**Kick-off: VTOL fixed-wing survey drone**

Survey contractors who map power lines, quarries and farmland want one aircraft that needs no runway but covers ground like an aeroplane. They run fleets, work in crews of two from a van, and repair in their own workshops. We plan 100 aircraft a year.

What they need:

- Vertical take-off and landing, with touchdown at 1 m/s while drifting. Between the two it flies on a wing of 4 m span, at no more than 25 m/s so that the pictures stay sharp.
- 5 kg of customer payload, on four M4 screws in an 80 mm square, with 44.4 V at 1.5 A.
- 1.5 hours in the air with full payload.
- 32 kg ready to fly, without payload.
- A built-in daylight zoom camera, thermal camera and rangefinder, aimed together all round and from the horizon to straight down.
- Strength for 3.5 g with everything aboard.
- Outdoor use from -20 to 55 °C, with rain from above.
- Batteries that suit the crews' chargers, 50.4 V when full. One person changes the battery without tools.
- For the van, it comes apart by hand into pieces no longer than 2.1 m. Nobody should have to mate small plugs in the field when it goes together again.
- A control on the outside and a command by radio must each take the power off every propeller, even if the flight computer has failed.

Cost: 30,000 euros to build, with battery and cameras, and no more than 60,000 euros for all tooling. Where the two pull against low mass, show me what was traded.

Layout, materials, processes and suppliers are open. I expect a clear verdict on each point above, including those we miss.

The designer's answer:

## What 40 kg in the air asks for

I allow 39.9 kg with payload, since my mass estimate stands at 34.9 kg empty, before cables.

- Hover: 39.9 × 9.81 / 4 = 98 N for each of four rotors.
- Cruise: the wing has about 1.1 m². At 25 m/s the air's pressure is 383 Pa, so the lift coefficient is 391 / (383 × 1.1) = 0.93. Full payload therefore needs the top of the speed range.
- Pull-up at 3.5 g: 172 N from the payload, 302 N from the 8.8 kg battery.
- Landing: 730 N on one front foot, slanting aft.

## Hovering and cruising want different propellers

| Option | At the brief's limits | Verdict |
|---|---|---|
| Tail-sitter | 4 m of wing stands upright in the wind at touchdown | Loses on drifting landings |
| Tilting lift rotors | 234 mm pitch at 5,400 rpm gives 21 m/s, short of 25; coarser blades cost hover power | Loses |
| Four fixed lift rotors and a pusher | The pusher's 305 mm pitch at 7,000 rpm gives 36 m/s | Chosen, with four motors idle in cruise |

Two booms at 547 mm from the middle carry the lift rotors and an inverted-V tail, which ties their ends together behind the pusher. The lift blades park along the booms.

## What each axis needs and gets

| Axis | Need | Available |
|---|---|---|
| Lift rotor, 711 mm | 98 N; about 105 N on the front pair. Ideal power 105^1.5 / √(2 × 1.225 × 0.397) = 1.09 kW, about 1.9 kW electrical | 180 N for seconds, 2.5 kW lasting |
| Pusher, 610 mm | About 1.3 kW in cruise, to be tested | 2.5 kW |
| Aileron, ruddervator | 383 Pa × 0.429 × 0.066 × 0.066 m³ × 0.3 = 0.21 N m | 1 N m rated, through equal 24 mm arms |
| Camera tilt | 0.7 kg, at most 10 mm off its axis: 0.07 N m | 0.12 N m |
| Camera pan | 1.1 kg at 60 mm radius, to 120°/s in 0.1 s: 0.08 N m | 0.3 N m |

The motors are direct drives with their own bearings; only the servos are geared. A rear rotor at full thrust bends its boom with 180 N × 0.554 m = 100 N m. The 25 × 38 × 1.5 mm box beam sees about 71 MPa at its screw holes.

## A wing that comes off, on tubes that carry it

At 3.5 g an outer wing lifts about 450 N at 0.64 m: 288 N m at the joint. In 1 mm plastic skins alone that makes about 30 MPa and more than 1% strain, so the skins are left with shape and twist. Carbon tubes bear the bending. A 30 × 26 mm joiner slides 241 mm into a 34 mm sleeve across the body. Where the joiner ends, the 22 × 19 mm spar is the weakest section: 356 N × 0.53 m over 464 mm³ is about 405 MPa, before the wing's own weight relieves it.

A grooved pin snaps into a sprung slider, whose button stands out below. The tail's spigots slide 75 mm into slit stubs; a lever closes a collar on each, and a thumb screw secures it. Wing and tail plugs mate by themselves.

## The cost aim picks plastic over lay-up

Carbon and aramid lay-up would be lighter, but takes hand hours on every shell. Injection moulds for a 1.5 m body would use up the tooling money. Vacuum forming needs at most 15 one-sided tools and the flap profile one die, so each may cost at most 3,750 euros, less its share of the jigs and gasket dies. This model carries the extra mass, which the 32 kg limit does not allow.

| Pieces | Material | Process | What it asks of the shape |
|---|---|---|---|
| Body, boom, wing and tail skins, top hatches | ASA | Vacuum formed, trimmed | Draft, open halves, taped seams |
| Ailerons, ruddervators | ASA | One extruded profile, sawn | Constant section, 429 mm long |
| Tail cone, tips, fairings, camera ball | PA12 | Sintered | Ways out for the powder |
| Body frames, floors, ramp | Birch plywood | Laser-cut | Flat, tenoned |
| Wing and tail cores | Rigid foam | Routed from both sides | Open channels |
| Leg frames, wing ribs | 7075 | Laser-cut | Flat |
| Motor mounts, boom ribs | 7075 | Milled | Two or three set-ups |
| Boom and leg beams | 6061 | Sawn box tube | Drilled in jigs |
| Front legs | 7075 | Laser-cut, rolled | One bend |

ASA grows far more than aluminium or carbon. Each boom skin is therefore bonded to its beam at one former and slides on the other three. Spars are bonded at the root only.

## Landing on two springs and a fin

The front legs are 8 mm plates, bowed outward. The upright share of the landing force gives 653 N × 0.240 m = 157 N m at the outer bolt hole. Over 506 mm³ that is 310 MPa, plus about 30 edgewise, against roughly 500 for 7075-T6. The hole's notch and repeated landings are not in that sum; they must be worked out before release, and may call for a thicker leg. Two box beams take the moment into the body's frames. The third foot is a fin under the tail cone.

## A battery in the nose, changed from above

The pack must balance booms, tail and pusher, so its centre lies about 430 mm ahead of the rotors' middle. It slides from the main hatch down a 7.5° ramp onto two buffers. A slotted bar holds it from behind. Hatch levers, the bar's two thumb screws and the plug's one need no tool.

The payload plate roofs a belly bay behind the legs; deeper payloads hang through its opening. The camera ball hangs behind it in a two-axis fork on four dampers.

## Power that can be cut twice

Twelve cells give 44.4 V, and 50.4 V full. Drive current passes a contactor to five fused outlets. The contactor's coil has its own supply, through the outside switch and a relay in the radio, so either stops all five drives without the autopilot. Flight electronics stay powered, with a back-up battery. Two 8 AWG leads per pole carry about 152 A in hover.

## Order of building, and of repair

1. Frames, ramp, leg bay and wing tubes go into the lower body shell; the upper shell closes it.
2. Legs, pusher, camera, radio and power board follow.
3. Each finished boom goes on from below with four M5 screws, which also bring its plug home.
4. Tail, wings, battery and propellers come last.

Once the tail is off, a damaged boom comes off with the same four screws. Lift controllers lie behind screwed panels.

## Verdicts

| Target | Verdict |
|---|---|
| Span 4 m | Met: 3,999 mm |
| Cruise up to 25 m/s | To be tested; lift coefficient 0.93 at full load, whose margin to the stall has to be worked out |
| 5 kg payload, its screws and supply | Met in hover, a front rotor drawing about 1.9 of its 2.5 kW lasting and 180 N a rotor being 1.8 times the weight, and at the interface (four M4 at 80 mm, 2 A fuse); cruise with it to be tested |
| 1.5 hours | Missed: about 1.2 hours estimated from 1.95 kWh |
| 32 kg | Missed: about 34.9 kg before cables |
| Camera aim | Missed in part: pan is endless and tilt runs from 30° up to 110° down, but the front legs, the rear fin and, in cruise, the pusher's blades block some level views |
| 3.5 g | To be tested; spar at about 405 MPa, for which the tube's compressive strength is still needed from its maker |
| 1 m/s with drift | To be tested; fin leg and aft body set the limit, and their landing load must be worked out first |
| -20 to 55 °C, rain | To be tested; the top hatches are sealed, but the booms are open above round the lift motors, and the cowl at its scoop; belly and booms are open below. Still to be settled: where the cowl's water drains, the pack's output at -20 °C and its heat at 55 °C |
| Charger voltage, battery change | Met: 12 × 4.2 V = 50.4 V; the 8.8 kg pack has a handle, and levers and thumb screws free it |
| Pieces under 2.1 m, by hand, no small plugs to mate | Met: body with booms 1.88 m, blades parked; wing 1.65 m; wing and tail plugs mate by themselves |
| Two ways to cut power | Met by the circuit; the outside switch sits too near the front left blades and must move |
| Cost | Not costed, so neither 30,000 euros to build nor 60,000 for tooling is shown; parts, hand hours, tools and jigs must be priced before release. Formed sheet, one flap profile and laser-cut frames are meant to serve it |

My trade-offs: plastic shells cost mass, and with it endurance. The balance margin without payload is only some 12 to 18 mm by one estimate and a few millimetres by another, so crews check the balance point before such flights, and nothing heavy may go behind the wing. An upright pusher blade clears the ground by 29 mm, so it parks level for landing. The camera ball clears it by 39 mm at rest; how much of that the legs' flex takes at touchdown is to be calculated.

What is to be done next. None of it is in the model that follows yet, and all five items hold up its release:

1. Balance: a fixed nose weight must widen the margin, since a missed check could bring the aircraft down on someone. Weighing and a settled neutral point give its size; it adds mass.
2. Mass: laid-up skins must save 34.9 − 32 = 2.9 kg, plus cables and nose weight. Whether they can has to be worked out, and their hand hours costed.
3. Endurance: the pack needs 1.95 × 1.5 / 1.2 = 2.44 kWh in its present 8.8 kg. Whether such cells bear 152 A has to be tested.
4. Camera: may crews turn the aircraft to clear a blocked view, or must the camera be lowered in flight until it looks under legs, fin and pusher blades, at more mass? That is the buyer's choice.
5. Stop switch: under the nose it is only √(389² + 145²) − 355 = 60 mm from the circle of the front left blades, which could strike a hand that reaches for it. It must move to an outer wing, clear of every blade, with two more ways in that wing's plug. Until then nobody reaches for it while a rotor turns; the crew stops the drives by radio.

design.py (build123d, millimetres) builds the pieces and their assembly, and ends with product, the parts list, where each made piece names the folder of its shop programs. Its other words: bodies: what moves as one, the first standing still; joins: how the copies of a body hold; joints: a tree, each at 0 in the pose drawn; stops: copies that meet at the end of a range; loops: pins that close a linkage; springs: their two ends; cables: drawn only; order: each copy with the way it comes from, and how far; show: about six seconds of the product at work; yearly: how many are made in a year; spec: the ratings, loads, sizes and flows of such a product; drives: what moves each axis; tools: tool points with their payload; balances: it walks, flies, swims or balances. Part 1 of 5:

FILE: design.py
"""Twin-boom VTOL fixed-wing survey drone, 4 m span.

+x is the left wing, -y the nose. Sizes are measured from the datum: the middle of the four lift rotors, in the chord plane.
"""
import functools
import math
from bisect import bisect

from build123d import *


# ---------------------------------------------------------------- airframe
CHORD_Z = 322                 # chord plane over the ground
BOND, SEAM = 0.1, 0.18        # glue lines: frame to skin, and skin to skin
EDGE = 0.9                    # half the thickness of a trailing edge
POD_WALL, WING_WALL, TAIL_WALL, BOOM_WALL = 2.0, 1.0, 0.9, 1.2
PRINT_WALL, ROOT_WALL, CONE_WALL, APEX_WALL = 1.3, 1.2, 1.4, 1.1
TAPE, TAPE_GAP, TAPE_REACH = 0.4, 0.2, 5.5      # joining tape inside the seams: thickness, glue line, and how far it runs back from a leading edge
POD_TAPE_XS, POD_TAPE_ZS = (12, 588), (-8, -5, -2, 2, 5, 8, 11)
BOOM_TAPES = {"Front crown": (-508, -224, 1), "Rear crown": (118, 508, 1), "Tail crown": (616, 900, 1),      # from, to, above or below
              "Front keel": (-536, -160, -1), "Rear keel": (20, 536, -1), "Tail keel": (590, 900, -1)}
PLY, THIN_PLY, ALLOY = 4, 3, 3

# Sections along the span: x, nose y, tail y, crown, its y, belly, its y, how much it is body (1) or wing (0)
ROOT = (-206, 110, 31, -103, 16.5, -128, 0)
POD_HALF = ((0, -658, 876, 168, -290, 134, -228, 1), (50, -633, 868, 155, -280, 126, -223, 1), (100, -580, 768, 124, -248, 103, -204, 1),
            (150, -502, 630, 91, -200, 70, -174, 0.85), (200, -412, 510, 67, -152, 44, -149, 0.6), (250, -333, 410, 53, -120, 28, -134, 0.35),
            (300, -281, 305, 43, -104, 21, -128, 0.15), (345, -251, 208, 38, -103, 18, -128, 0.05), (400, -228, 148, 34, -103, 17, -128, 0),
            (460, -212, 119, 32, -103, 16.5, -128, 0), (510, *ROOT), (612, *ROOT))
POD = tuple((-r[0], *r[1:]) for r in POD_HALF[:0:-1]) + POD_HALF
POD_STEP = 17
CONE_Y, DROOP = 596, 34       # the tail cone starts here, and sinks by so much to its end
CONE_TIP_Y = 860              # solid from here on
BREAK_X, BREAK_GAP = 600, 1   # where the outer wings come off

DIHEDRAL, PANEL = 1, 1080
WING = ((0, *ROOT), (PANEL, 2, 242, 23.5, 80, 12.5, 61, 0))
# Curled tip: x, nose y, tail y, rise of the nose, rise of the tail
TIP = ((PANEL, 2, 242, 0, 0), (1150, 16, 251, 7, 2), (1230, 37, 261, 21, 14), (1310, 80, 270, 43, 37), (1370, 142, 274, 63, 59), (1400, 220, 272, 74, 73))

BOOM_X, ROTOR_Y = 547, 562
# Sections along a boom: y, half width, bottom, widest line, top, fullness
BOOM = ((-652, 4, -33, -29, -25, 2), (-646, 14, -41, -29, -18, 2), (-632, 28, -51, -29, -10, 2.1), (-611, 43, -60, -29, -3, 2.3),
        (-590, 54, -66, -29, 6, 2.4), (-562, 58, -68, -29, 11, 2.4), (-534, 54, -67, -29, 7, 2.4), (-505, 43, -65, -28, 3, 2.5),
        (-475, 31, -63, -27, 3, 2.7), (-440, 26, -62, -26, 5, 2.8), (-300, 26, -62, -26, 14, 2.8), (-200, 26, -62, -26, 20, 2.8),
        (-60, 26, -62, -26, 12, 2.8), (110, 26, -62, -26, 5, 2.8), (230, 26, -62, -26, 10, 2.8), (340, 26, -62, -26, 8, 2.8),
        (440, 26, -62, -26, 4, 2.8), (475, 31, -64, -27, 3, 2.7), (505, 43, -67, -28, 3, 2.5), (534, 54, -71, -29, 7, 2.4),
        (562, 58, -75, -29, 11, 2.4), (590, 55, -78, -31, 7, 2.4), (614, 46, -79, -35, -2, 2.4), (650, 30, -77, -43, -17, 2.2),
        (700, 20, -73, -49, -26, 2), (780, 17, -72, -53, -34, 2), (880, 16, -72, -56, -40, 2), (930, 16, -72, -56, -40, 2))
CUP_RIM, CUP_LENGTH = -4, 98  # the motors stand in the cut-off crowns of the swellings
CUP_AHEAD = 4                 # a front cup is cut further ahead, since the skin shrinks toward its motor in the cold
BOOM_END, NOTCH_GAP = 921.5, 1.5      # the skin stands so far off the wing's nose, since it shrinks and grows on its beam
# A boom's crown blends into the wing's nose: y, half width, rise over the wing, how far the flanks flare
FAIRING = ((-206, 22.5, 14.5, 0.7), (-202, 29, 10, 1.1), (-196, 35, 6.2, 1.7), (-187, 38, 3.4, 2), (-174, 35, 1.6, 2), (-162, 26, 0.6, 2), (-154, 12, 0.2, 2))
FAIRING_FOOT, FAIRING_EDGE = 4.5, 1.1

TAIL_Y, TAIL_Z, TAIL_SLOPE, TAIL_SWEEP = 968, -56, 35.5, 14
TAIL_CHORD, TAIL_CROWN, APEX_R = 272, 15, 240
TAIL_IN = 30                  # from the boom's axis to where the panel starts
TAIL_OUT = BOOM_X / math.cos(math.radians(TAIL_SLOPE)) - APEX_R * math.tan(math.radians(TAIL_SLOPE))
TAIL = tuple((-d, lead := d * math.tan(math.radians(TAIL_SWEEP)), lead + TAIL_CHORD, TAIL_CROWN, lead + TAIL_CHORD / 3, TAIL_CROWN, lead + TAIL_CHORD / 3, 0)
             for d in (TAIL_OUT, TAIL_IN))
TAIL_TIP = ((-TAIL_IN, TAIL[1][1], TAIL[1][2], 1), (0, 14, 284, 0.95), (25, 50, 283, 0.8), (45, 100, 275, 0.6), (58, 165, 260, 0.3))  # x, nose, tail, thickness
ROOT_NOSE = 1.5               # the fin's hollow stands back from its swept nose
TAIL_POD = ((-13, 15), (40, 17.5), (120, 19), (230, 17), (310, 10), (326, 5))  # y, radius
PLUG, PLUG_CHORD, PLUG_WALL = 12, 0.6, 1.6    # tips, roots and apex reach into the skins
SKIN = {WING: WING_WALL, TAIL: TAIL_WALL}
CORE_CHORD, CORE_NOSE, CORE_GAP, CORE_R = 0.92, 7, 0.15, 6.5      # foam cores: share of the chord, start behind the nose, glue line, inside corners
CORE_WAY, CORE_NOTCH, CORE_WINDOW = (12, 4), (4.5, 40), 7      # cable way: width, and room over the lead; room beside and ahead of a hinge, and round a servo's cover
CORE_BAY, CORE_RIB, CORE_ROOF = 130, 7, 4      # lightening pockets, open below: pitch, the webs round them, and the foam that stays under the upper skin
CORE_BAY_NOSE, CORE_BAY_TAIL = 12, 0.78      # they start so far behind the nose, and end at this share of the chord
ROOT_CORE_XS, OUTER_CORE_XS = (20, 236), (255, PANEL - PLUG - 0.5)
TAIL_CORE_XS = (PLUG + 0.5 - TAIL_OUT, -TAIL_IN - PLUG - 0.5)

# Hatches: front y, its half width, rear y, its half width, corner radius
MAIN_HATCH, REAR_HATCH = (-112, 152, 215, 182, 22), (398, 78, 536, 66, 18)
HATCH_GAP, LEDGE, LEDGE_WALL = 0.8, 14, 2.0
GASKET, GASKET_GAP, GASKET_W = 3, 2, 5     # foam: free, squeezed, and its width under the main hatch
HATCH_RIB, HATCH_RIB_ENDS = (3, 26), ((135, -80), (158, 176))      # under the main hatch: thickness and depth; the left one's ends
LEDGE_DEPTH = POD_WALL + GASKET_GAP
LATCH_X, LATCH_Y, LATCH_BOSS, LATCH_NECK = 119, 206, (14, 13), 9
HOOK_X, HOOK_Y, HOOK_STEP = 90, MAIN_HATCH[0] + 24, GASKET_GAP + LEDGE_WALL      # tongues under the front ledge
REAR_HATCH_SCREWS = (405, 529)
BELLY_HATCH, BELLY_LEDGE, BELLY_SCREWS = (-272, 96, -148, 96, 14), (8, 6, 16), (176, 88)      # its ledge: lap, and seat at the ends and at the sides

# ---------------------------------------------------------------- structure
NOSE_FRAME_Y, MAIN_FRAME_Y, REAR_FRAME_Y, TAIL_FRAME_Y = -572, -134, 236, CONE_Y - BOND - THIN_PLY / 2
FLOOR_Z, AFT_FLOOR_Z, SHELF_Z, SHELF_TENON, RIB_TOP = -54, -40, 130, 40, 38
SIDE_SHELF_YS, SIDE_SHELF_OUT, SIDE_SHELF_TENONS = (-60, 42), 142, ((-48, 28), 16)      # on the centre ribs, under the main hatch
PAYLOAD_Y, PAYLOAD_Z, PAYLOAD_HALF, PAYLOAD_BOLTS, PAYLOAD_TENONS = -210, -22, 80, 80, (45, 30)      # the payload hangs on four M4 in a square
PAYLOAD_SOCKET, PAYLOAD_SOCKET_AT, CROSS_BAR = (20, 12, 16), (64, -190), (-36, -8)      # the main frame's bar that carries the plate: bottom, top
REAR_TENONS, SIDE_TENONS = (50, 30), ((-30, 100), 50)      # of the floor: place, width
AFT_TENONS, RIB_TENONS = (40, 20), ((-65, 30), (-46, 12))      # front and rear: widths of the aft floor's; z and height of a centre rib's
# Sleeve, joiners, spars and the rear leg's tube are stock roll-wrapped carbon tubes: diameter and wall. Glue line and anodising keep them off the aluminium
SLEEVE, SLEEVE_AT = (34, 1.9), (-62, 7.6)     # y and z. It carries wings and booms, in bending and twist
REAR_TUBE, REAR_TUBE_AT = (12, 1), (30, 5)    # it takes the wings' rear pins
JOINER, JOINER_IN, JOINER_OUT = (30, 2), 246, 254
SPAR, SPAR_Y = (22, 1.5), (-142, 66)
TAIL_SPAR, TAIL_SPAR_Y = (14, 1), 62
POD_RIB_X, ROOT_RIB_X, JOINER_RIB_X, DOUBLER = BREAK_X - 5.5, 4.5, 248, 10
DOUBLER_XS = (ROOT_RIB_X + (ALLOY + DOUBLER) / 2, JOINER_RIB_X - (ALLOY + DOUBLER) / 2)
ROOT_BUFFER, ROOT_BUFFER_AT = (8, 9), ((-178, 4), (56, 4))      # they press a wing out against its lock
CONE_SCREWS, CONE_DOWELS, CONE_DOWEL = ((0, 12), (98, -10), (-98, -10), (36, -38), (-36, -38)), ((118, -8), (-118, -8)), (4, 12)
DOWEL_IN = 8
BOOM_RIB, BOOM_RIB_Y, BOOM_FEET = 14, (-172, 44), (-135, -5)
BOOM_SCREW_YS = tuple(y + d for y in BOOM_FEET for d in (-13, 13))
BEAM, BEAM_TOP, BEAM_END = (25, 38, 1.5), -17.5, ROTOR_Y - 50     # box tube in each boom: width, height, wall
FORMER_YS, FIXED_FORMER = (-432, -230, 200, 432), 2      # the third is bonded to the beam; the others slide on it
FORMER_L, FORMER_WALL, SLIDE = 10, 2, 0.2
SEAT_Z, MOUNT_PLATE, TONGUE = -32, (44, 7), 44
STUB, STUB_REAMED, SPIGOT, SPIGOT_IN, SPIGOT_PLAY = (25, 1.6), 90, (22, 1.5), 80, 0.08
LEAD_IN = 0.8                 # chamfer on the tubes that are plugged in by hand
STUB_Y, SOCKET, SOCKET_FLOOR, SOCKET_WAY = ROTOR_Y + 25, (31, 30), 3, (10, 4.5)      # cable way: diameter, and how far under the axis
KEEL, KEEL_R = 18, 8          # under a rear motor, from the socket to the tongue
END_RING_Y, END_RING_L = 910, 10
CLAMP_Y, CLAMP_L, CLAMP_D, CLAMP_SLIT, CLAMP_LUG, CLAMP_SCREW_R = BOOM_END + 2.5, 26, 36, 4.2, 24, 17.5
CLAMP_BORE = STUB[0] + 0.04
LOCK_AT, LOCK_TRAVEL, LOCK_PLATE_X, LOCK_STOP_Z = (-104, 4), 2.4, -7, -10.5
LOCK_EYE, LOCK_BUTTON_Z = 10, -16.5
LOCK_PIN, LOCK_GROOVE, LOCK_SCREWS, LOCK_SPRING = 8, 5, ((-10, 15), (10, 15)), (6, 0.6, 10, 15)    # spring: outside, wire, fitted, free
RIB_GAP = BREAK_X + BREAK_GAP + ROOT_RIB_X - POD_RIB_X - ALLOY
BEAM_SCREWS, FLOOR_HALF = (62, 82), (98, 112)
CENTRE_RIB_X = FLOOR_HALF[1] + PLY / 2
PLUG_AT, PLUG_SIZE, LEAD_SHARE, LEAD_HOLE = (-14, 6), (22, 9), 0.56, 16
PANEL_Y, PANEL_Z, PANEL_SIZE, PANEL_SCREWS = 335, -30, (170, 26), 152      # one over each lift controller
PANEL_GAPS = (2, 0.5)         # at its ends, where the skin moves past it, and above and below
# Booms and tail plug themselves in as they are fitted. A plug's nose: length, play, lead-in; the gap between the two bodies
NOSE_L, NOSE_PLAY, NOSE_LEAD_IN, FACE_GAP = 8, 0.2, 1.5, 1
BOOM_SOCKET, BOOM_SOCKET_Z, BOOM_PLUG, BOOM_NOSE, BOOM_PLUG_SCREWS = (11, 92, 16), -23, (9, 92, 12), (8, 86), 112
BOOM_PLUG_IN, BOOM_PLUG_Z = (BEAM[0] + BOOM_SOCKET[0]) / 2, BOOM_SOCKET_Z + FACE_GAP + BOOM_PLUG[2]      # inboard of the boom's axis; its top
CARRIER_T, CARRIER_RING, CARRIER_ZS, CARRIER_BOSS = 5, 2.2, (-6.5, 5), (10, 12)
TAIL_PLUG_L, TAIL_NOSE, LUG_T = 14, 12, 2

# The pack slides from the main hatch down a ramp into the nose. Sizes along the ramp run from the centre sleeve
PACK, PACK_FRONT, PACK_PLAY, PACK_ROOM = (160, 264, 92), -492, 1.5, 8      # play to each guide, and room under hoop and arch
RAMP_SLOPE, RAMP_LIFT, RAMP_END, RAMP_TENONS = 7.5, 21.5, 150, ((-420, -320, -180, -50, 50, 126), 30)
RAMP_WINDOWS, RAMP_WINDOW, RAMP_FORK = ((-400, 90), (-180, 90), (-70, 90), (53, 66)), (38, 46), 110      # y and length; x and width; its rails run on alone from here
RAMP_HALF, GUIDE, GUIDE_FRONT, GUIDE_EYE = PACK[0] / 2 + PACK_PLAY, (12, 18), -466, 8      # its side guides: below and above it
HOOP_Y, ARCH_Y = -507, -313
SHOE_W, SHOE_YS, SHOE_RISE, SHOE_PAD, SHOE_SQUEEZE = 40, (-16, 12, 42), 12, 5, 1.5      # two padded shoes press the pack down: front, knee, end of the lead-in
GUIDE_PAD = (2, 200, 12)      # a soft strip on each guide centres the pack
STOP, STOP_PAD, STOP_SQUEEZE, STOP_PAD_AT = (124, 50), (10, 3), 0.5, (54, 32)
PACK_SOCKET, PACK_SOCKET_Y, PACK_SOCKET_LUGS, PACK_NOSE, PACK_EAR = (26, 36, 26), -30, 38, 22, (12, 4, 9)      # ear of the locking screw: width, thickness, height
RETAINER, RETAINER_END, RETAINER_SCREWS, RETAINER_SLOT, T_NUT = (15, 1.5), 82, (36, 68), (10.5, 4.5), (5.5, 15)

# ---------------------------------------------------------------- control surfaces
FLAP_LENGTH, FLAP_CHORD, FLAP_NOSE, FLAP_WALL = 429, 66, 9.5, 1.0    # one profile for ailerons and ruddervators
FLAP_CAP, FLAP_GAP, COVE, HINGE_D = 1.5, 1.1, 6, 3
CAP_HUB, HINGE_BUSH = 6.5, (4.5, 3.06, 8)
NOTCH = FLAP_LENGTH + 2 * (FLAP_CAP + FLAP_GAP)
AILERON_X, RUDDER_X = 820, -268
ARM, LINK, ARM_X, ARM_T = 24, 72, 18, 3                              # parallelogram from servo to horn
SERVO, SERVO_AXIS_Y = (30, 36, 15), -8
COVER, COVER_T, COVER_SCREWS, SERVO_SCREWS = (66, 58), 1.0, (56, 48), (20, 26)
AILERON_RANGE, RUDDER_RANGE = 20, 25

# ---------------------------------------------------------------- drives
LIFT_MOTOR, LIFT_BOLTS = (88, 52), 40         # diameter, height to the propeller seat; four M4 on this circle
PUSH_MOTOR, PUSH_BOLTS = (60, 62), 30
PROP_BOLTS, HUB_D, HUB_H, WASHER_T = 23, 36, 12, 2
# Blades: share of the radius, chord, thickness, and the share of the chord that lies ahead of the blade's axis
LIFT_BLADE = tuple((*row, 0.42) for row in ((0.04, 20, 8), (0.12, 24, 7), (0.24, 42, 6), (0.38, 51, 5), (0.55, 48, 4), (0.72, 39, 3), (0.88, 28, 2), (1, 11, 1)))
PUSH_BLADE = ((0.04, 14, 7.5, 0.5), (0.12, 11, 7.5, 0.6), (0.2, 16, 7, 0.88), (0.33, 33, 6, 0.73), (0.47, 38, 5, 0.62), (0.63, 34, 4, 0.55), (0.78, 25, 3, 0.5),
              (0.91, 14, 2, 0.45), (1, 4, 0.6, 0.4))
LIFT_PROP, PUSH_PROP = (711, 234, 4, LIFT_BLADE), (610, 305, 0, PUSH_BLADE)     # diameter, pitch, coning
BLADE_ANGLES = (50, 14, 70, 14)
PUSH_Y, PUSH_Z, TROUGH_Z, TROUGH_W, TROUGH_Y = 851, 12, -20, 64, 636
FIREWALL_T, FIREWALL_R, FIREWALL_W, FIREWALL_FOOT = 4, 5, 56, 68
PHASE_SLOT, PHASE_R = (18, 6), 19.5      # the pusher's leads pass the firewall so far over its axis
FIREWALL_SCREWS, GUSSET_X, GUSSET_T = ((-15, 793), (15, 793), (-15, 828), (15, 828)), 24.5, 3
# Sections along the cowl: y, top, widest line, half width there, at the waist and at the foot
COWL = ((606, 68, 36, 43, 42, 44), (640, 66, 35, 44, 42, 44), (665, 65, 32, 45, 43, 45), (700, 71, 30, 48, 44, 46), (745, 75, 28, 49, 43, 46),
        (800, 70, 23, 47, 40, 46), (850, 59, 17, 42, 35, 43), (886, 49, 13, 36, 33, 40))
COWL_WAIST, COWL_FOOT = 26, -30      # the waist lies so far under the widest line
COWL_MOUTH, COWL_RAKE, COWL_LIP = (612, 20), 26, (2.2, 7)      # the mouth's foot and how it leans back; thickness and length of its lip
COWL_TAIL = ((882, 4), (874, -14), (872, -34))      # y and z of its rear edge, from the nacelle down to the cone
COWL_SCREWS, COWL_SEAT = ((42.5, 668, 20), (40.5, 782, -2)), 2.5      # the left screws' seats, and how far the cone's posts stand behind them
ESC, ESC_SCREWS, PUSH_ESC_Y = (24, 110, 10), 120, 703      # the booms' beams take the lift controllers' heat; the pusher's lies in the cowl's air
HEAT_SINK, HEAT_SINK_BASE, HEAT_SINK_FINS = (40, 80, 35), 2.5, (8, 0.8)      # on the pusher's controller; its fins, by number and thickness, reach up into the scoop's stream

# ---------------------------------------------------------------- legs
LEG_Y, LEG_ROOT, LEG_T, LEG_WIDTHS = -313, (104, -25), 8, (54, 32)
LEG_ANGLES, LEG_R, LEG_STRAIGHTS = (30, 70), 300, (137, 66)
LEG_BOLTS, LEG_BLOCK, LEG_BLOCK_SCREWS, LEG_FRAME_T = (10, 38), (48, 56, 18), (7, 41), 2
LEG_SLOT, LEG_KEY_WAY = (159, 30, 60), (86, 72, 14)      # x, width, length
# Two beams take the legs' moment from the leg frames to the pack hoop and the main frame: width, height, wall; x and z; ends
LEG_BEAM, LEG_BEAM_AT, LEG_BEAM_YS, BEAM_PIN = (15, 30, 1.5), (104.4, 15), (HOOP_Y - 6, -82), (5, 24)
LEG_FRAME_HALF, LEG_FRAME_TOP, LEG_FRAME_SIDE, FRAME_GROMMET, FRAME_GROMMET_AT = 168, 42, -4, (6, 10), (132, 12)
PAD, REAR_PAD = (18, 3), (36, 16)
FIN_Y, FIN_TOP, FIN_CHORDS, FIN_T, FIN_TUBE = 722, -56, (80, 56), 26, (16, 1.5)
CONE_FRAME_YS, CONE_FRAME_T, CONE_KEEL = (685, FIN_Y, 772), 2, 4      # three frames and a keel pass the rear leg's moment to the cone's skin
FIN_YOKE, POWDER_WAY, POWDER_WAY_AT = (90, 10), 12, (60, -20)      # round the leg's socket: width and thickness; the powder's way through the frames, its x and z

# ---------------------------------------------------------------- gimbal
BALL_AT, BALL_PAN, BALL_R, BALL_HALF, BALL_WALL = (0, 30, -199), 5, 84, 60, 1.4
FORK_R, FORK_TOP, FORK_FLAT, FORK_GAP, HOOD_Z, CHEEK_WALL, CHEEK_R = 85, 103, 70, 1.5, 62, 2, 49
# The bezel is the ball's face. A ring stands round the main window; above it the face is scooped back to the small windows
BEZEL_D, BEZEL_Y, BEZEL_FACE, BEZEL_RING, BEZEL_FLARE = 123, -56, -71, 3, 14      # its rim, its seam and its front; width of the ring, and the flare of its funnel
SCOOP, SCOOP_HALF = ((-72, -17), (-61, 18), (-61, 70)), 52      # y and z of the scoop's floor
BEZEL_PILOT, BEZEL_POSTS, POST_END, POST_SOCKET = (116, 3), ((44, -29), (-44, -29), (0, 52)), 48, 2      # it is screwed from behind
WINDOWS = ((0, -17, 76, -61), (25, 35, 28, -59), (-25, 35, 28, -59))      # zoom camera, thermal camera, rangefinder: x, z, diameter, y of the pane
PANE_T, PANE_LAP = 2, 2.5
CAMERAS = ((50, 54, 84), (21, 21, 84), (20, 20, 84))
CAMERA_PLATE_Y, CAMERA_PLATE_SCREWS = 30, (66, 28)
CAP_D, CAP_T, CAP_PILOT, CAP_BOLTS, CAP_SCREWS = 92, 4, 70, 80, 8
NOTCHES, NOTCH_W, NOTCH_R, NOTCH_FLOOR = 24, 6, 40, 1.5      # round a cap's ring; each third holds a screw
DOME_D, DOME_RISE, DOME_WALL, DOME_SEAT = 69.4, 6, 1.4, 70      # the plain cover inside the ring
PAN_MOTOR, PAN_BOLTS, TILT_MOTOR, TILT_BOLTS = (60, 20), 40, (42, 18), 24
DECK_T, DECK_BOLTS, DAMPER, DAMPER_PITCH = 2, 156.4, (15, 13), 84
TILT_RANGE, STOP_R, STOP_IN, SEAT_D, SEAT_L = (-30, 110), 26, 7, 27, 6.5

# ---------------------------------------------------------------- electrics
BACKUP, BACKUP_Y, STRAP = (34, 70, 18), 0, (20, 1.2)
CONTACTOR, CONTACTOR_AT, CONTACTOR_LUGS, SHUNT, SHUNT_WINDOW = (50, 50, 44), (72, 56), 60, (16, 40, 24), (17, 9)
BOARD, BOARD_Y, BOARD_SCREWS, BOARD_T, SPACER = (204, 110), 143, (192, 98), 2.0, 10
PLUS_POSTS, MINUS_POSTS, POST_Y, AVIONICS_INLET, PAYLOAD_PLUG = (0, 17), (38, 55), -44, (95, 11), (84, 48)      # on the board
PIN_ROWS, PIN_PITCH, PIN_D = 5, 2.54, 1.5      # holes of a press-fit post
OUTLETS, OUTLET_PITCH = ((78, -28), (-78, -28), (78, -8), (-78, -8), (-18, -8)), 13.5      # QS8 sockets
BOARD_RESTS, BOARD_REST_D = ((27.5, -36), (0, 40)), 8      # behind the posts and the plugs
RAILS, RAIL_X, RAIL_PITCH, RAIL_PLUG = (5, 7.4, 7.4, 12, 12), -74, 34, (7, 48)      # volts of its five converters, and the first one's place
PILOT, PILOT_Y, PILOT_PAD = (90, 60, 26), -84, 5
RADIO, RADIO_Y, ALTIMETER, ALTIMETER_Y, GNSS, GNSS_YS = (80, 56, 22), 445, (40, 30, 38), 500, (56, 18), (ARCH_Y + 34, 556)
ANTENNA_Y, ANTENNA_Z, ANTENNA_L, POST_D, SOCKET_PITCH = 373, 66, 315, 16, 0.706
PROBE_Z, PROBE_D, PROBE_Y, BUSH_D, BUSH_HOLE, BUSH_Y = -8, 8, (-684, -571), 12, 12.1, -638
SWITCH_AT, STATIC_AT, STATIC_D, COMPASS, COMPASS_AT = (158, -417), (120, 300), 6, (16, 16, 6), (-190, 420)
JACK_FLANGE, IMU, IMU_AT = 2, (16, 16, 4), (-16, -8)


# ================================================================ shapes of the skin
def along(rows, x):
    """The row at x, on curves that pass through the given rows and never overshoot them."""
    k = min(max(bisect([r[0] for r in rows], x) - 1, 0), len(rows) - 2)
    step = rows[k + 1][0] - rows[k][0]
    t = (x - rows[k][0]) / step

    def rate(j, i):
        j = min(max(j, 0), len(rows) - 2)
        return (rows[j + 1][i] - rows[j][i]) / (rows[j + 1][0] - rows[j][0])

    def slope(j, i):
        p, q = rate(j - 1, i), rate(j, i)
        return 2 * p * q / (p + q) if p * q > 0 else 0

    return [(1 + 2 * t) * (1 - t) ** 2 * rows[k][i] + t * (1 - t) ** 2 * step * slope(k, i)
            + t * t * (3 - 2 * t) * rows[k + 1][i] + t * t * (t - 1) * step * slope(k + 1, i) for i in range(1, len(rows[0]))]


def steps(a, b, count):
    return [a + (b - a) * k / count for k in range(count + 1)]


def crowded(count, last=1.0):
    """Shares from 0 to last that lie closest at the start, and closer again at the end."""
    return [last * ((1 - math.cos(t)) / (1 - math.cos(2.6))) for t in steps(0, 2.6, count)[:-1]] + [last]


def closing(a, b, count):
    """Places from a to b that close up toward b."""
    return [a + (b - a) * math.sin(t) / math.sin(1.2) for t in steps(0, 1.2, count)]


def hump(s, crest, lead=0.5, trail=1.0, fall=0.0):
    """One side of an aerofoil: 0 at the nose (s = 0) and tail (s = 1), 1 at the crest."""
    decay = lead / crest - trail / (1 - crest) - 2 * fall * crest
    return (s / crest) ** lead * ((1 - s) / (1 - crest)) ** trail * math.exp(decay * (crest - s) + fall * (crest ** 2 - s * s))


def spot(rows, x, s, side):
    """The point of the upper (side 1) or lower (-1) skin at the share s of the chord."""
    nose, tail, crown, crest, belly, keel, body = along(rows, x)
    y = nose + s * (tail - nose)
    if side > 0:
        high = crown * hump(s, (crest - nose) / (tail - nose), fall=1.8 * body)
    else:
        high = belly * hump(s, (keel - nose) / (tail - nose), 0.5 + 0.3 * body, 1 - 0.5 * body)
    sink = DROOP * (max(y - CONE_Y, 0) / (POD_HALF[0][2] - CONE_Y)) ** 2
    return Vector(x, y, side * (high + EDGE * s) - sink)


def normal(rows, x, s, side):
    s = min(max(s, 2e-4), 0.995)
    span = spot(rows, x + 0.5, s, side) - spot(rows, x - 0.5, s, side)
    chord = spot(rows, x, s + 1e-4, side) - spot(rows, x, s - 1e-4, side)
    return span.cross(chord).normalized() * side


def under(rows, x, y, side, depth=0.0):
    """The point at x, y that lies depth under the skin, and the skin's normal there."""
    out = Vector(0, 0, side)
    for _ in range(5):
        u = x + out.X * depth
        nose, tail = along(rows, u)[:2]
        s = min(max((y + out.Y * depth - nose) / (tail - nose), 0), 1)
        out = normal(rows, u, s, side)
    return Vector(x, y, (spot(rows, u, s, side) - out * depth).Z), out


def curve(points):
    return Edge.make_spline(points, parameters=list(range(len(points))))


def closed(edge, *corners):
    ring = [edge.end_point(), *corners, edge.start_point()]
    return Wire([edge, *(Edge.make_line(a, b) for a, b in zip(ring, ring[1:]))])


@functools.cache
def half_body(rows, side, depth=0.0, skirt=8):
    """What lies depth under the upper or lower skin. It runs on past the chord plane in a drafted skirt."""
    xs = steps(rows[0][0], rows[-1][0], round((rows[-1][0] - rows[0][0]) / POD_STEP)) if len(rows) > 2 else (rows[0][0] - 12, rows[-1][0] + 12)
    sections = []
    for x in xs:
        points = [spot(rows, x, s, side) - normal(rows, x, s, side) * depth for s in crowded(28)]
        if x in (xs[0], xs[-1]):
            points = [Vector(x, p.Y, p.Z) for p in points]
        a, b = points[0] - Vector(0, 0, 0.4 * side), points[-1]
        out, foot = normal(rows, x, 0, side) * 0.2 * skirt * (x not in (xs[0], xs[-1])), -side * skirt
        sections.append(closed(curve([a, *points[1:]]), Vector(b.X, b.Y + 3.5 * skirt * (depth > 0), min(b.Z * side, 0) * side + foot),
                               Vector(a.X + out.X, a.Y - 0.2 * skirt, foot)))
    return Solid.make_loft(sections, ruled=len(xs) == 2)


def block(x0, x1, y0, y1, z0, z1):
    return Solid.make_box(abs(x1 - x0), abs(y1 - y0), abs(z1 - z0), Plane((min(x0, x1), min(y0, y1), min(z0, z1))))


def rod(d, a, b):
    a, b = Vector(a), Vector(b)
    return Solid.make_cylinder(d / 2, (b - a).length, Plane(a, z_dir=b - a))


@functools.cache
def half_shell(rows, side, wall, x0, x1, y1=1500):
    return (half_body(rows, side) & block(x0, x1, -700, y1, side * SEAM / 2, side * 200)).solid() - half_body(rows, side, wall, 12)


def foil(nose, tail, crown, belly, depth=0.0, last=1.0, rise=(0, 0), keel=None):
    """A closed aerofoil in the YZ plane, depth under the skin, up to the share last of its chord."""
    chord, sides = tail - nose, []
    crests = {1: (ROOT[3] - ROOT[0]) / (ROOT[1] - ROOT[0]), -1: (ROOT[5] - ROOT[0]) / (ROOT[1] - ROOT[0])} if crown != belly else {1: 1 / 3, -1: 1 / 3}
    for side, high in ((1, crown), (-1, belly)):
        point = lambda s: Vector(0, nose + s * chord, side * (high * hump(s, crests[side]) + EDGE * s) + rise[0] + (rise[1] - rise[0]) * s)
        inward = lambda s: Vector(0, 1, 0) if s == 0 else (point(s) - point(s - 1e-5)).cross(Vector(side, 0, 0)).normalized()
        sides.append([point(s) + inward(s) * depth for s in crowded(16, last)])
    return closed(curve(sides[0][::-1] + sides[1][1:]))


def plug(rows, x0, x1, inset=0.0):
    """The end of a tip, root or apex that is bonded into a panel's skins."""
    sections = []
    for x in (x0, x1):
        nose, tail, crown, _, belly = along(rows, x)[:5]
        sections.append(foil(nose, tail, crown, belly, SKIN[rows] + BOND + 0.05 + inset, PLUG_CHORD - inset / (tail - nose)).moved(Pos(x, 0, 0)))
    return Solid.make_loft(sections, True)


def web(rows, a, b, thickness, wall, count=20, low=None, high=None):
    """The outline of a flat frame that stands between the skins from a to b: X along it, Y up."""
    a, b = Vector(*a), Vector(*b)
    way = (b - a).normalized()
    faces = [Vector(way.Y, -way.X) * (k * thickness / 2) for k in (1, -1)]
    sides = []
    for side, flat in ((1, high), (-1, low)):
        spots = [a + (b - a) * s for s in (steps(0, 1, count) if a.Y == b.Y else crowded(count))]
        sides.append([Vector(a.dot(way), flat), Vector(b.dot(way), flat)] if flat is not None else
                     [Vector(p.dot(way), side * min(side * under(rows, (p + f).X, (p + f).Y, side, wall + BOND)[0].Z for f in faces)) for p in spots])
    edges = [Edge.make_line(*p) if len(p) == 2 else Edge.make_spline(p) for p in sides]
    return Face(Wire([*edges, *(Edge.make_line(sides[0][k], sides[1][k]) for k in (0, -1))]))


def standing(a, b):
    """The place of a web from a to b."""
    way = (Vector(*b) - Vector(*a)).normalized()
    return Location(Plane(Vector(*a) - way * Vector(*a).dot(way), x_dir=way, z_dir=(way.Y, -way.X, 0)))


def boom_section(y, depth=0.0):
    """Points of a boom's left flank at y, from its bottom to its top."""
    half, bottom, mid, top, n = along(BOOM, y)
    slopes = [abs(b - a) for a, b in zip(along(BOOM, y - 0.5), along(BOOM, y + 0.5))]
    half, bottom, top = (v + way * depth * math.hypot(1, slopes[i]) for v, way, i in ((half, -1, 0), (bottom, 1, 1), (top, -1, 3)))
    points = []
    for turn in steps(-math.pi / 2, math.pi / 2, 14):
        c, s = math.cos(turn), math.sin(turn)
        r = (abs(c) ** n + abs(s) ** n) ** (-1 / n)
        points.append(Vector(half * r * c, y, mid + (top - mid if s > 0 else mid - bottom) * r * s * (1 - 0.04 * c * (1 - c))))
    return points


@functools.cache
def boom_body(depth=0.0, skirt=6):
    """The left half of a boom, depth under its skin, with a drafted skirt past the parting."""
    first = BOOM[0][0] + depth
    ys = [first + 1.6 * k ** 1.5 for k in range(9)]
    ys += steps(ys[-1], -440, 16)[1:] + steps(-440, 440, 40)[1:] + steps(440, 720, 22)[1:] + steps(720, BOOM[-1][0] + depth, 10)[1:]
    sections = []
    for y in ys:
        points = [Vector(p.X - 0.2, p.Y, p.Z) if k in (0, 14) else p for k, p in enumerate(boom_section(y, depth))]
        sections.append(closed(curve(points), points[-1] + Vector(-skirt, 0, 0.1 * skirt), points[0] + Vector(-skirt, 0, -0.1 * skirt)))
    return Solid.make_loft(sections)


def cup_notch(y, ahead=0):
    with BuildSketch(Plane.YZ) as notch:
        with Locations((y - ahead / 2, CUP_RIM + 20)):
            RectangleRounded(CUP_LENGTH + ahead, 40, 5.5)
    return notch.sketch


def wing_notch():
    """Where the centre wing lies in a boom. It is open above, so that the boom goes on from below."""
    clear = lambda s: (p := spot(POD, BOOM_X, s, -1) + normal(POD, BOOM_X, s, -1) * NOTCH_GAP) and (p.Y, p.Z)
    front, floor, back = ROOT[0] - NOTCH_GAP, BEAM_TOP - 0.2, ROOT[1] + 1
    nose = [(front, 0), *(clear(s) for s in (0.012, 0.04, 0.08, 0.11))]
    with BuildSketch(Plane.YZ) as notch:
        with BuildLine():
            Spline(*nose, tangents=((0, -1), (1, -0.13)))
            FilletPolyline(nose[-1], (BOOM_FEET[0] - 20, floor), (BOOM_FEET[1] + 28, floor), (BOOM_FEET[1] + 45, -7.5), (back - 3.5, -4), radius=8)
            RadiusArc((back - 3.5, -4), (back, -0.5), -3.5)
            Polyline((back, -0.5), (back, 40), (front, 40), nose[0])
        make_face()
    return notch.sketch


def boom_openings(side):
    """What is trimmed from a boom's left (1) or right (-1) half: cups, wing, panels, and the drains and screw ways in its keel."""
    with BuildSketch(Plane.YZ) as ways:
        for y in BOOM_FEET:
            with Locations((y, -69)):
                RectangleRounded(40, 20, 5.5)
        for y in (-ROTOR_Y, ROTOR_Y):
            with Locations((y, along(BOOM, y)[1] - 5)):
                RectangleRounded(44, 22, 5.5)
        if side > 0:
            add([panel_outline(y).moved(Plane.YZ.location.inverse()) for y in (-PANEL_Y, PANEL_Y)])
    return [*cup_notch(-ROTOR_Y, CUP_AHEAD).faces(), *cup_notch(ROTOR_Y).faces(), *wing_notch().faces(), *ways.sketch.faces()]


def panel_outline(y, gaps=(0, 0)):
    with BuildSketch(Plane.YZ) as outline:
        with Locations((y, PANEL_Z)):
            RectangleRounded(PANEL_SIZE[0] - 2 * gaps[0], PANEL_SIZE[1] - 2 * gaps[1], 5 - gaps[1])
    return outline.sketch


def tail_windows():
    with BuildSketch() as windows:
        with Locations((42, -12), (-42, -12)):
            SlotOverall(64, 36)
    return windows.sketch


def hatch_outline(hatch, grow=0.0):
    y0, w0, y1, w1, r = hatch
    with BuildSketch() as outline:
        Polygon((-w0 - grow, y0 - grow), (w0 + grow, y0 - grow), (w1 + grow, y1 + grow), (-w1 - grow, y1 + grow), align=None)
        fillet(outline.vertices(), max(r + grow, 6))
    return outline.sketch


def prism(face, way):
    """A cutter through a flat outline, to both sides."""
    return Solid.extrude(face.moved(Pos(Vector(way) * -1)), Vector(way) * 2)


def on_skin(x, y, side=1, depth=0.0):
    """A place on the pod, its Z along the outward normal."""
    point, out = under(POD, x, y, side)
    return Location(Plane(point - out * depth, x_dir=Vector(0, 1, 0).cross(out), z_dir=out))


def hinge_place(rows, x):
    """The middle of a control surface's hinge: X along it, Y toward the trailing edge."""
    edge = lambda u: Vector(u, along(rows, u)[1], 0)
    way = (edge(x + 1) - edge(x - 1)).normalized()
    aft = Vector(-way.Y, way.X, 0)
    tail = edge(x + FLAP_CHORD * aft.X)
    point = tail - aft * FLAP_CHORD
    point += Vector(0, 0, sum(under(rows, point.X, point.Y, side)[0].Z for side in (1, -1)) / 2)
    return Location(Plane(point, x_dir=way, z_dir=way.cross(tail - point)))


def point_in(place, *p):
    return (place * Pos(*p)).position


def way_in(place, *d):
    return point_in(place, *d) - place.position


def cover_place(rows, x):
    """The seat of a servo cover in the lower skin, a pushrod's length ahead of the hinge."""
    hinge, ahead = hinge_place(rows, x), LINK + SERVO_AXIS_Y
    way = way_in(hinge, 1, 0, 0)
    for _ in range(3):
        a, b = (under(rows, (p := point_in(hinge, 0, -ahead + d, 0)).X, p.Y, -1, SKIN[rows] + BOND)[0] for d in (-COVER[1] / 2 - 6, COVER[1] / 2 + 6))
        place = Location(Plane((a + b) / 2, x_dir=way, z_dir=way.cross(b - a)))
        ahead += LINK - (point_in(place, 0, SERVO_AXIS_Y, SERVO[2] / 2) - hinge.position).length
    return place


def in_plan(place):
    return Location(Plane((place.position.X, place.position.Y, 0), x_dir=way_in(place, 1, 0, 0), z_dir=(0, 0, 1)))


def panel_openings(rows, x, side):
    """What is trimmed from a wing or tail skin: the control surface's notch, and below the servo's window."""
    with BuildSketch() as openings:
        with Locations(in_plan(hinge_place(rows, x)) * Pos(0, 50 - COVE)):
            RectangleRounded(NOTCH, 100, 2.2)
        if side < 0:
            with Locations(in_plan(cover_place(rows, x))):
                RectangleRounded(COVER[0] + 1.2, COVER[1] + 1.2, 4.6)
    return openings.sketch.faces()


def pod_openings(side):
    with BuildSketch() as openings:
        if side > 0:
            add([hatch_outline(MAIN_HATCH), hatch_outline(REAR_HATCH)])
            with Locations((0, ANTENNA_Y)):
                Circle(POST_D / 2 + BOND / 2)
        else:
            add(hatch_outline(BELLY_HATCH))
            with Locations(BALL_AT[:2]):
                Circle(FORK_R + 4)
            with Locations((0, ALTIMETER_Y)):
                Circle(14)
            for hand in (1, -1):
                with Locations((hand * LEG_SLOT[0], LEG_Y)):
                    RectangleRounded(*LEG_SLOT[1:], 6)
                with Locations((hand * LEG_KEY_WAY[0], LEG_Y)):
                    RectangleRounded(*LEG_KEY_WAY[1:], 6)
                with Locations(*((hand * BOOM_X, y) for y in BOOM_FEET)):
                    RectangleRounded(BOOM_RIB + 2, 48, 2)
                with Locations((hand * (BOOM_X - BOOM_PLUG_IN), SLEEVE_AT[0])):      # the boom's plug
                    RectangleRounded(CARRIER_BOSS[0] + 2, BOOM_PLUG_SCREWS + CARRIER_BOSS[0] + 4, 2)
                with Locations((hand * (POD_RIB_X - ALLOY / 2 + LOCK_PLATE_X), LOCK_AT[0])):
                    Circle(8)
    return openings.sketch.faces()


# ================================================================ places that pieces share
UP, DOWN = (Align.CENTER, Align.CENTER, Align.MIN), (Align.CENTER, Align.CENTER, Align.MAX)
HANDS = (1, -1)               # left, right
FLIP = Rot(180, 0, 0)


def facing(at, way, x_dir=None):
    """A place at a point, its Z along way."""
    return Location(Plane(Vector(*at), x_dir=x_dir, z_dir=Vector(*way)))


def aft(x, y, z):
    return facing((x, y, z), (0, 1, 0), (1, 0, 0))


def grid(width, length):
    return [Pos(i * width / 2, j * length / 2) for j in (-1, 1) for i in (-1, 1)]


def circle(d, count=4):
    return [Rot(0, 0, (k + 0.5) * 360 / count) * Pos(d / 2, 0) for k in range(count)]


LATCHES = [on_skin(hand * LATCH_X, LATCH_Y) for hand in HANDS]
REAR_LATCHES = [on_skin(0, y) for y in REAR_HATCH_SCREWS]
BELLY_LATCHES = [on_skin(p.position.X, PAYLOAD_Y + p.position.Y, -1) for p in grid(*BELLY_SCREWS)]
SWITCH_AT_SKIN = on_skin(*SWITCH_AT, -1)
STATIC_PORTS = [on_skin(hand * STATIC_AT[0], STATIC_AT[1], -1, -2 * BOND) for hand in HANDS]
RAMP = Pos(0, *SLEEVE_AT) * Rot(RAMP_SLOPE, 0, 0) * Pos(0, 0, RAMP_LIFT)
PANEL_SCREW_AT = [facing((BEAM[0] / 2, PANEL_Y + k * PANEL_SCREWS / 2, PANEL_Z), (1, 0, 0)) for k in (-1, 1)]
COWL_SEATS = [facing((hand * x, y, z), (hand, 0, 0)) for hand in HANDS for x, y, z in COWL_SCREWS]
PUSH_ESC_HOLES = [Vector(0, PUSH_ESC_Y + k * ESC_SCREWS / 2, TROUGH_Z) for k in (-1, 1)]

# ================================================================ shells
def pod_shell(side):
    with BuildPart() as shell:
        add(half_shell(POD, side, POD_WALL, -BREAK_X, BREAK_X, CONE_Y - SEAM))
        add([prism(face, (0, 0, 200)) for face in pod_openings(side)], mode=Mode.SUBTRACT)
        if side < 0:
            with Locations(SWITCH_AT_SKIN):
                Cylinder(6.1, 12, mode=Mode.SUBTRACT)
            with Locations(*STATIC_PORTS):
                Cylinder(STATIC_D / 2 + BOND, 12, mode=Mode.SUBTRACT)
            add(rod(BUSH_HOLE, (0, PROBE_Y[0], PROBE_Z), (0, BUSH_Y + 10, PROBE_Z)), mode=Mode.SUBTRACT)
    return shell.part


def make_upper_pod_shell():
    return pod_shell(1)


def make_lower_pod_shell():
    return pod_shell(-1)


def under_hatch(outline, depth, wall, holes=(), d=4.5, side=1):
    with BuildPart() as patch:
        add(prism(outline.face(), (0, 0, 200)))
        add(half_body(POD, side, depth, 12) if depth else half_body(POD, side), mode=Mode.INTERSECT)
        add(half_body(POD, side, depth + wall, 16), mode=Mode.SUBTRACT)
        for place in holes:
            with Locations(place):
                Cylinder(d / 2, 20, mode=Mode.SUBTRACT)
    return patch.part


def ledge_outline(hatch, outer=LEDGE - 2, inner=-LEDGE - 2):
    with BuildSketch() as ring:
        add(hatch_outline(hatch, outer))
        add(hatch_outline(hatch, inner), mode=Mode.SUBTRACT)
    return ring.sketch


def make_main_hatch():
    return under_hatch(hatch_outline(MAIN_HATCH, -HATCH_GAP), 0, POD_WALL, LATCHES)


def make_rear_hatch():
    return under_hatch(hatch_outline(REAR_HATCH, -HATCH_GAP), 0, POD_WALL, REAR_LATCHES)


def make_main_ledge():
    return under_hatch(ledge_outline(MAIN_HATCH), LEDGE_DEPTH, LEDGE_WALL, LATCHES, LATCH_NECK + 0.5)


def make_rear_ledge():
    return under_hatch(ledge_outline(REAR_HATCH), LEDGE_DEPTH, LEDGE_WALL, REAR_LATCHES, LATCH_NECK + 0.5)


def make_belly_hatch():
    """Closes the payload bay. A payload that is deeper than the bay hangs through the opening."""
    return under_hatch(hatch_outline(BELLY_HATCH, -HATCH_GAP), 0, POD_WALL, BELLY_LATCHES, side=-1)

def make_belly_ledge():
    """Bonded in the belly, it frames the opening and holds the hatch's four inserts."""
    (lap, end, side), (y0, half, y1, _, r) = BELLY_LEDGE, BELLY_HATCH
    with BuildSketch() as ring:
        add(hatch_outline(BELLY_HATCH, lap))
        add(hatch_outline((y0 + end, half - side, y1 - end, half - side, r - end)), mode=Mode.SUBTRACT)
    with BuildPart() as ledge:
        add(under_hatch(ring.sketch, POD_WALL + BOND, LEDGE_WALL, side=-1))
        with Locations(*(latch * Pos(0, 0, -POD_WALL - 1) for latch in BELLY_LATCHES)):
            Cylinder(6, 10, align=DOWN)
            Cylinder(2.5, 17, mode=Mode.SUBTRACT)
    return ledge.part


def make_ledge_tape(hatch):
    """Bonds and seals a ledge under the shell."""
    return under_hatch(ledge_outline(hatch, inner=0), POD_WALL, GASKET_GAP)


def make_gasket(hatch, latches, width=LEDGE + 2 - HATCH_GAP):
    """At its free thickness; the hatch squeezes it by a third."""
    with BuildSketch() as strip:
        add(ledge_outline(hatch, -HATCH_GAP, -HATCH_GAP - width))
        if width < LEDGE:
            add(holes(centres(latches), LATCH_NECK + 5))
    return under_hatch(strip.sketch, LEDGE_DEPTH - GASKET, GASKET, latches, LATCH_NECK + 0.5)


CROSS_RIB_ENDS = [(hand * (HATCH_RIB_ENDS[1][0] + HATCH_RIB[0] / 2), HATCH_RIB_ENDS[1][1] + HATCH_RIB[0] / 2 + 2 * BOND) for hand in (-1, 1)]


def hatch_rib(ends):
    """Keeps an edge of the main hatch down on the gasket."""
    thickness, depth = HATCH_RIB
    roof = web(POD, *ends, thickness, POD_WALL, 30, low=0)
    with BuildPart() as rib:
        with BuildSketch():
            add(roof)
            add(roof.moved(Pos(0, -depth)), mode=Mode.SUBTRACT)
        extrude(amount=thickness / 2, both=True)
    return rib.part


def make_hatch_side_rib():
    return hatch_rib(HATCH_RIB_ENDS)


def make_hatch_cross_rib():
    return hatch_rib(CROSS_RIB_ENDS)


def band(points, inward):
    """A tape's section along points on the inside of a skin."""
    return Wire.make_polygon([p + n * TAPE_GAP for p, n in zip(points, inward)] + [p + n * (TAPE_GAP + TAPE) for p, n in zip(points[::-1], inward[::-1])])


def bisectors(points, across_):
    return [(points[min(k + 1, len(points) - 1)] - points[max(k - 1, 0)]).cross(across_).normalized() for k in range(len(points))]


@functools.cache
def pod_tape_body():
    skins = {side: max(half_body(POD, side, POD_WALL, 12).faces(), key=lambda face: side * face.center().Z) for side in (1, -1)}
    sections = []
    for x in steps(*POD_TAPE_XS, 36):
        edge, way = Vector(x, along(POD, x)[0]), Vector(2, along(POD, x + 1)[0] - along(POD, x - 1)[0]).normalized()
        out = Vector(way.Y, -way.X)
        rays = [(Axis(edge + out * 5 + Vector(0, 0, z), -out), skins[1 if z > 0 else -1]) for z in POD_TAPE_ZS]
        points = [min((hit for hit, _ in skin.find_intersection_points(ray)), key=lambda hit: (hit - ray.position).length) for ray, skin in rays]
        sections.append(band(points, bisectors(points, way)))
    return Solid.make_loft(sections)


def make_pod_tape(hand):
    """Bonded into the lower shell, it stands up as the lip that locates the upper one."""
    with BuildPart() as tape:
        add(pod_tape_body())
        if hand < 0:
            mirror(about=Plane.YZ, mode=Mode.REPLACE)
    return tape.part


def make_boom_tape(y0, y1, side):
    sections = []
    for y in steps(y0, y1, round((y1 - y0) / 12)):
        flank = boom_section(y, BOOM_WALL)[::-side][:3]
        points = [Vector(-p.X, y, p.Z) for p in flank[:0:-1]] + flank
        sections.append(band(points, bisectors(points, Vector(0, -side, 0))))
    with BuildPart() as tape:
        add(Solid.make_loft(sections))
    return tape.part


def make_edge_tape(rows, x0, x1, hand=1):
    """Laps the seam of a panel's leading edge."""
    sections = []
    for x in (x0, x1):
        nose, tail = along(rows, x)[:2]
        shares = [TAPE_REACH / (tail - nose) * t * t for t in steps(0.2, 1, 4)]
        skin = [spot(rows, x, s, -1) for s in shares[::-1]] + [spot(rows, x, s, 1) for s in shares]
        inward = bisectors(skin, Vector(1, 0, 0))
        sections.append(band([p + n * SKIN[rows] for p, n in zip(skin, inward)], inward))
    with BuildPart() as tape:
        add(Solid.make_loft(sections, True))
        if hand < 0:
            mirror(about=Plane.YZ, mode=Mode.REPLACE)
    return tape.part


@functools.cache
def panel_skin(rows, x, side, hand=1):
    with BuildPart() as skin:
        add(half_shell(rows, side, SKIN[rows], rows[0][0] + SEAM, rows[1][0] - SEAM))
        add([prism(face, (0, 0, 50)) for face in panel_openings(rows, x, side)], mode=Mode.SUBTRACT)
        if hand < 0:
            mirror(about=Plane.YZ, mode=Mode.REPLACE)
    return skin.part


def make_left_upper_wing_skin():
    return panel_skin(WING, AILERON_X, 1)


def make_left_lower_wing_skin():
    return panel_skin(WING, AILERON_X, -1)


def make_right_upper_wing_skin():
    return panel_skin(WING, AILERON_X, 1, -1)


def make_right_lower_wing_skin():
    return panel_skin(WING, AILERON_X, -1, -1)


def make_left_upper_tail_skin():
    return panel_skin(TAIL, RUDDER_X, 1)


def make_left_lower_tail_skin():
    return panel_skin(TAIL, RUDDER_X, -1)


def make_right_upper_tail_skin():
    return panel_skin(TAIL, RUDDER_X, 1, -1)


def make_right_lower_tail_skin():
    return panel_skin(TAIL, RUDDER_X, -1, -1)


@functools.cache
def boom_shell():
    return (boom_body() & block(SEAM / 2, 70, -700, BOOM_END, -100, 50)).solid() - boom_body(BOOM_WALL, 9)


def boom_half(side):
    with BuildPart() as half:
        add(boom_shell())
        add([prism(face, (70, 0, 0)) for face in boom_openings(side)], mode=Mode.SUBTRACT)
        if side < 0:
            mirror(about=Plane.YZ, mode=Mode.REPLACE)
    return half.part


def make_left_boom_half():
    return boom_half(1)


def make_right_boom_half():
    return boom_half(-1)


def make_boom_panel():
    with BuildPart() as panel:
        extrude(panel_outline(PANEL_Y, PANEL_GAPS), 40)
        add(boom_body(BOOM_WALL + 0.4, 9), mode=Mode.SUBTRACT)
        with Locations(*PANEL_SCREW_AT):
            Cylinder(5.5, 20, align=UP)
        add(boom_body(), mode=Mode.INTERSECT)
        with Locations(*PANEL_SCREW_AT):
            Cylinder(1.7, 20, align=UP, mode=Mode.SUBTRACT)
            with Locations((0, 0, 3)):
                Cylinder(3.4, 20, align=UP, mode=Mode.SUBTRACT)
    return panel.part


def make_boom_fairing():
    """Bonded on the wing's nose, it runs a boom's crown out into the wing."""
    sections = []
    for y, half, height, flare in FAIRING:
        foot = max(under(POD, BOOM_X, y, 1)[0].Z, FAIRING_FOOT) + FAIRING_EDGE
        shares = [math.sin(turn) for turn in steps(-1.3, 1.3, 14)]
        crest = [Vector(half * t / shares[-1], y, foot + height * (1 - abs(t / shares[-1]) ** 2.5) ** flare) for t in shares]
        sections.append(closed(curve(crest), Vector(half, y, 0), Vector(-half, y, 0)))
    nose = [spot(POD, BOOM_X, s, 1) + normal(POD, BOOM_X, s, 1) * 1.5 * BOND - Vector(BOOM_X, 0, 0) for s in crowded(24, 0.2)]
    with BuildPart() as fairing:
        add(Solid.make_loft(sections))
        add(prism(Face(closed(curve(nose), Vector(0, nose[-1].Y, nose[0].Z))), (50, 0, 0)), mode=Mode.SUBTRACT)
        split(bisect_by=Plane.XY.offset(FAIRING_FOOT))
    return fairing.part


def spar_line(rows, y0, y1):
    """The ends of a spar tube, midway between the skins."""
    return [Vector(x, y, sum(under(rows, x, y, side)[0].Z for side in (1, -1)) / 2) for x, y in ((rows[0][0], y0), (rows[1][0], y1))]


def on_line(ends, x):
    return ends[0] + (ends[1] - ends[0]) * ((x - ends[0].X) / (ends[1].X - ends[0].X))


def plug_ways(rows, spar, size, x0, x1):
    """Through a plug: the spar's socket, and to each side a way for cables and powder."""
    ends = on_line(spar, x0 - 6), on_line(spar, x1 + 6)
    return [rod(size[0] + 2 * BOND, on_line(spar, x0), on_line(spar, x1)), *(plug(rows, x0, x1, PLUG_WALL) - rod(rows[1][3] + rows[1][5], *ends)).solids()]


def tip_section(x, depth=0.0, last=1.0):
    nose, tail, *rise = along(TIP, x)
    share = (tail - nose) / (TIP[0][2] - TIP[0][1])
    return foil(nose, tail, WING[1][3] * share, WING[1][5] * share, depth, last, rise).moved(Pos(x, 0, 0))


def wing_tip(hand):
    with BuildPart() as tip:
        add(Solid.make_loft([tip_section(x) for x in closing(PANEL, TIP[-1][0], 24)]))
        sweep = lambda x: along(TIP, x + 0.5)[0] - along(TIP, x - 0.5)[0]
        add(Solid.make_loft([tip_section(x, PRINT_WALL * math.hypot(1, sweep(x) / 2), 0.92) for x in steps(PANEL + 2, TIP[-2][0] - 10, 20)]), mode=Mode.SUBTRACT)
        add(plug(WING, PANEL - PLUG, PANEL + 0.5))
        add(plug_ways(WING, WING_SPAR, SPAR, PANEL - PLUG - 4, PANEL + 5), mode=Mode.SUBTRACT)
        if hand < 0:
            mirror(about=Plane.YZ, mode=Mode.REPLACE)
        add(tip.part.moved(tip_lean(hand).inverse()), mode=Mode.REPLACE)
    return tip.part


def tip_lean(hand):
    """A tip's own frame lies along its curl."""
    return Location((hand * PANEL, 0, 0), (0, -hand * 10, 0))


def make_left_wing_tip():
    return wing_tip(1)


def make_right_wing_tip():
    return wing_tip(-1)


def apex_section(share, depth=0.0, last=1.0):
    """The tail's section at a share from -1 (right) to 1 (left) of the apex, about the bend's centre."""
    lead = TAIL[0][1] + math.tan(math.radians(TAIL_SWEEP)) * APEX_R * math.radians(TAIL_SLOPE) * (1 - share ** 2) / 2
    return foil(lead, lead + TAIL_CHORD, TAIL_CROWN, TAIL_CROWN, depth, last).moved(Rot(0, share * TAIL_SLOPE, 0) * Pos(0, 0, APEX_R))


def make_tail_apex():
    to_panel = Rot(0, TAIL_SLOPE, 0) * Pos(TAIL_OUT, 0, APEX_R)
    with BuildPart() as apex:
        add(Solid.make_loft([apex_section(s) for s in steps(-1, 1, 10)]))
        add(Solid.make_loft([apex_section(s, APEX_WALL, 0.95) for s in steps(-0.985, 0.985, 10)]), mode=Mode.SUBTRACT)
        end = plug(TAIL, -TAIL_OUT - 0.5, -TAIL_OUT + PLUG).moved(to_panel)
        add([end, end.mirror(Plane.YZ)])
        ways = [way.moved(to_panel) for way in plug_ways(TAIL, TAIL_SPAR_LINE, TAIL_SPAR, -TAIL_OUT - 6, -TAIL_OUT + PLUG + 4)]
        add(ways + [way.mirror(Plane.YZ) for way in ways], mode=Mode.SUBTRACT)
    return apex.part


def pod_profile(depth=0.0):
    """Half of the fairing at the foot of a tail panel."""
    side = [(r - depth, y) for y, r in TAIL_POD]
    with BuildSketch() as profile:
        with BuildLine():
            Spline(*side)
            Polyline(side[-1], (0, side[-1][1] + 1), (0, side[0][1]), side[0])
        make_face()
    return profile.sketch


def tail_root(hand):
    section = lambda x, depth=0.0, last=1.0: foil((r := along(TAIL_TIP, x))[0], r[1], TAIL_CROWN * r[2], TAIL_CROWN * r[2], depth, last).moved(Pos(x, 0, 0))
    with BuildPart() as root:
        revolve(pod_profile(), Axis.Y)
        add(Solid.make_loft([section(x) for x in closing(-TAIL_IN, TAIL_TIP[-1][0], 18)]))
        with BuildPart(mode=Mode.SUBTRACT):
            add(Solid.make_loft([section(x, ROOT_WALL, 0.88) for x in steps(-TAIL_IN + 2, TAIL_TIP[-2][0] - 10, 12)]).moved(Pos(0, ROOT_NOSE, 0)))
            add(rod(2 * TAIL_POD[1][1], (0, -20, 0), (0, SPIGOT_IN - 5, 0)), mode=Mode.SUBTRACT)      # round the spigot
            with BuildSketch():
                add(pod_profile(CONE_WALL))
                with Locations((0, SPIGOT_IN + 5)):
                    Rectangle(50, TAIL_POD[-2][0] - SPIGOT_IN - 5, align=(Align.CENTER, Align.MIN), mode=Mode.INTERSECT)
            revolve(axis=Axis.Y)
        add(plug(TAIL, -TAIL_IN - PLUG, -TAIL_IN + 0.5))
        add(rod(SPIGOT[0] + 2 * BOND, (0, -20, 0), (0, SPIGOT_IN, 0)), mode=Mode.SUBTRACT)
        add(plug_ways(TAIL, TAIL_SPAR_LINE, TAIL_SPAR, -TAIL_IN - PLUG - 4, -TAIL_IN + 5), mode=Mode.SUBTRACT)
        if hand < 0:
            mirror(about=Plane.YZ, mode=Mode.REPLACE)
    return root.part


def make_left_tail_root():
    return tail_root(1)


def make_right_tail_root():
    return tail_root(-1)


@functools.cache
def cone_body(depth, y0):
    end = block(-190, 190, y0, 900, -110, 60)
    upper, lower = ((half_body(POD, side, depth + 0.01 * (side > 0), 90) & end).solid() for side in (1, -1))
    return upper & lower


def fin_section(z, depth=0.0):
    share = (z - FIN_TOP) / (REAR_PAD[1] - CHORD_Z - FIN_TOP)
    chord = FIN_CHORDS[0] + (FIN_CHORDS[1] - FIN_CHORDS[0]) * share
    half = FIN_T / 2 - 2 * share
    return foil(FIN_Y - chord / 3, FIN_Y + 2 * chord / 3, half, half, depth, 0.85 if depth else 1).moved(Location((0, 0, z), (0, 90, 0)))
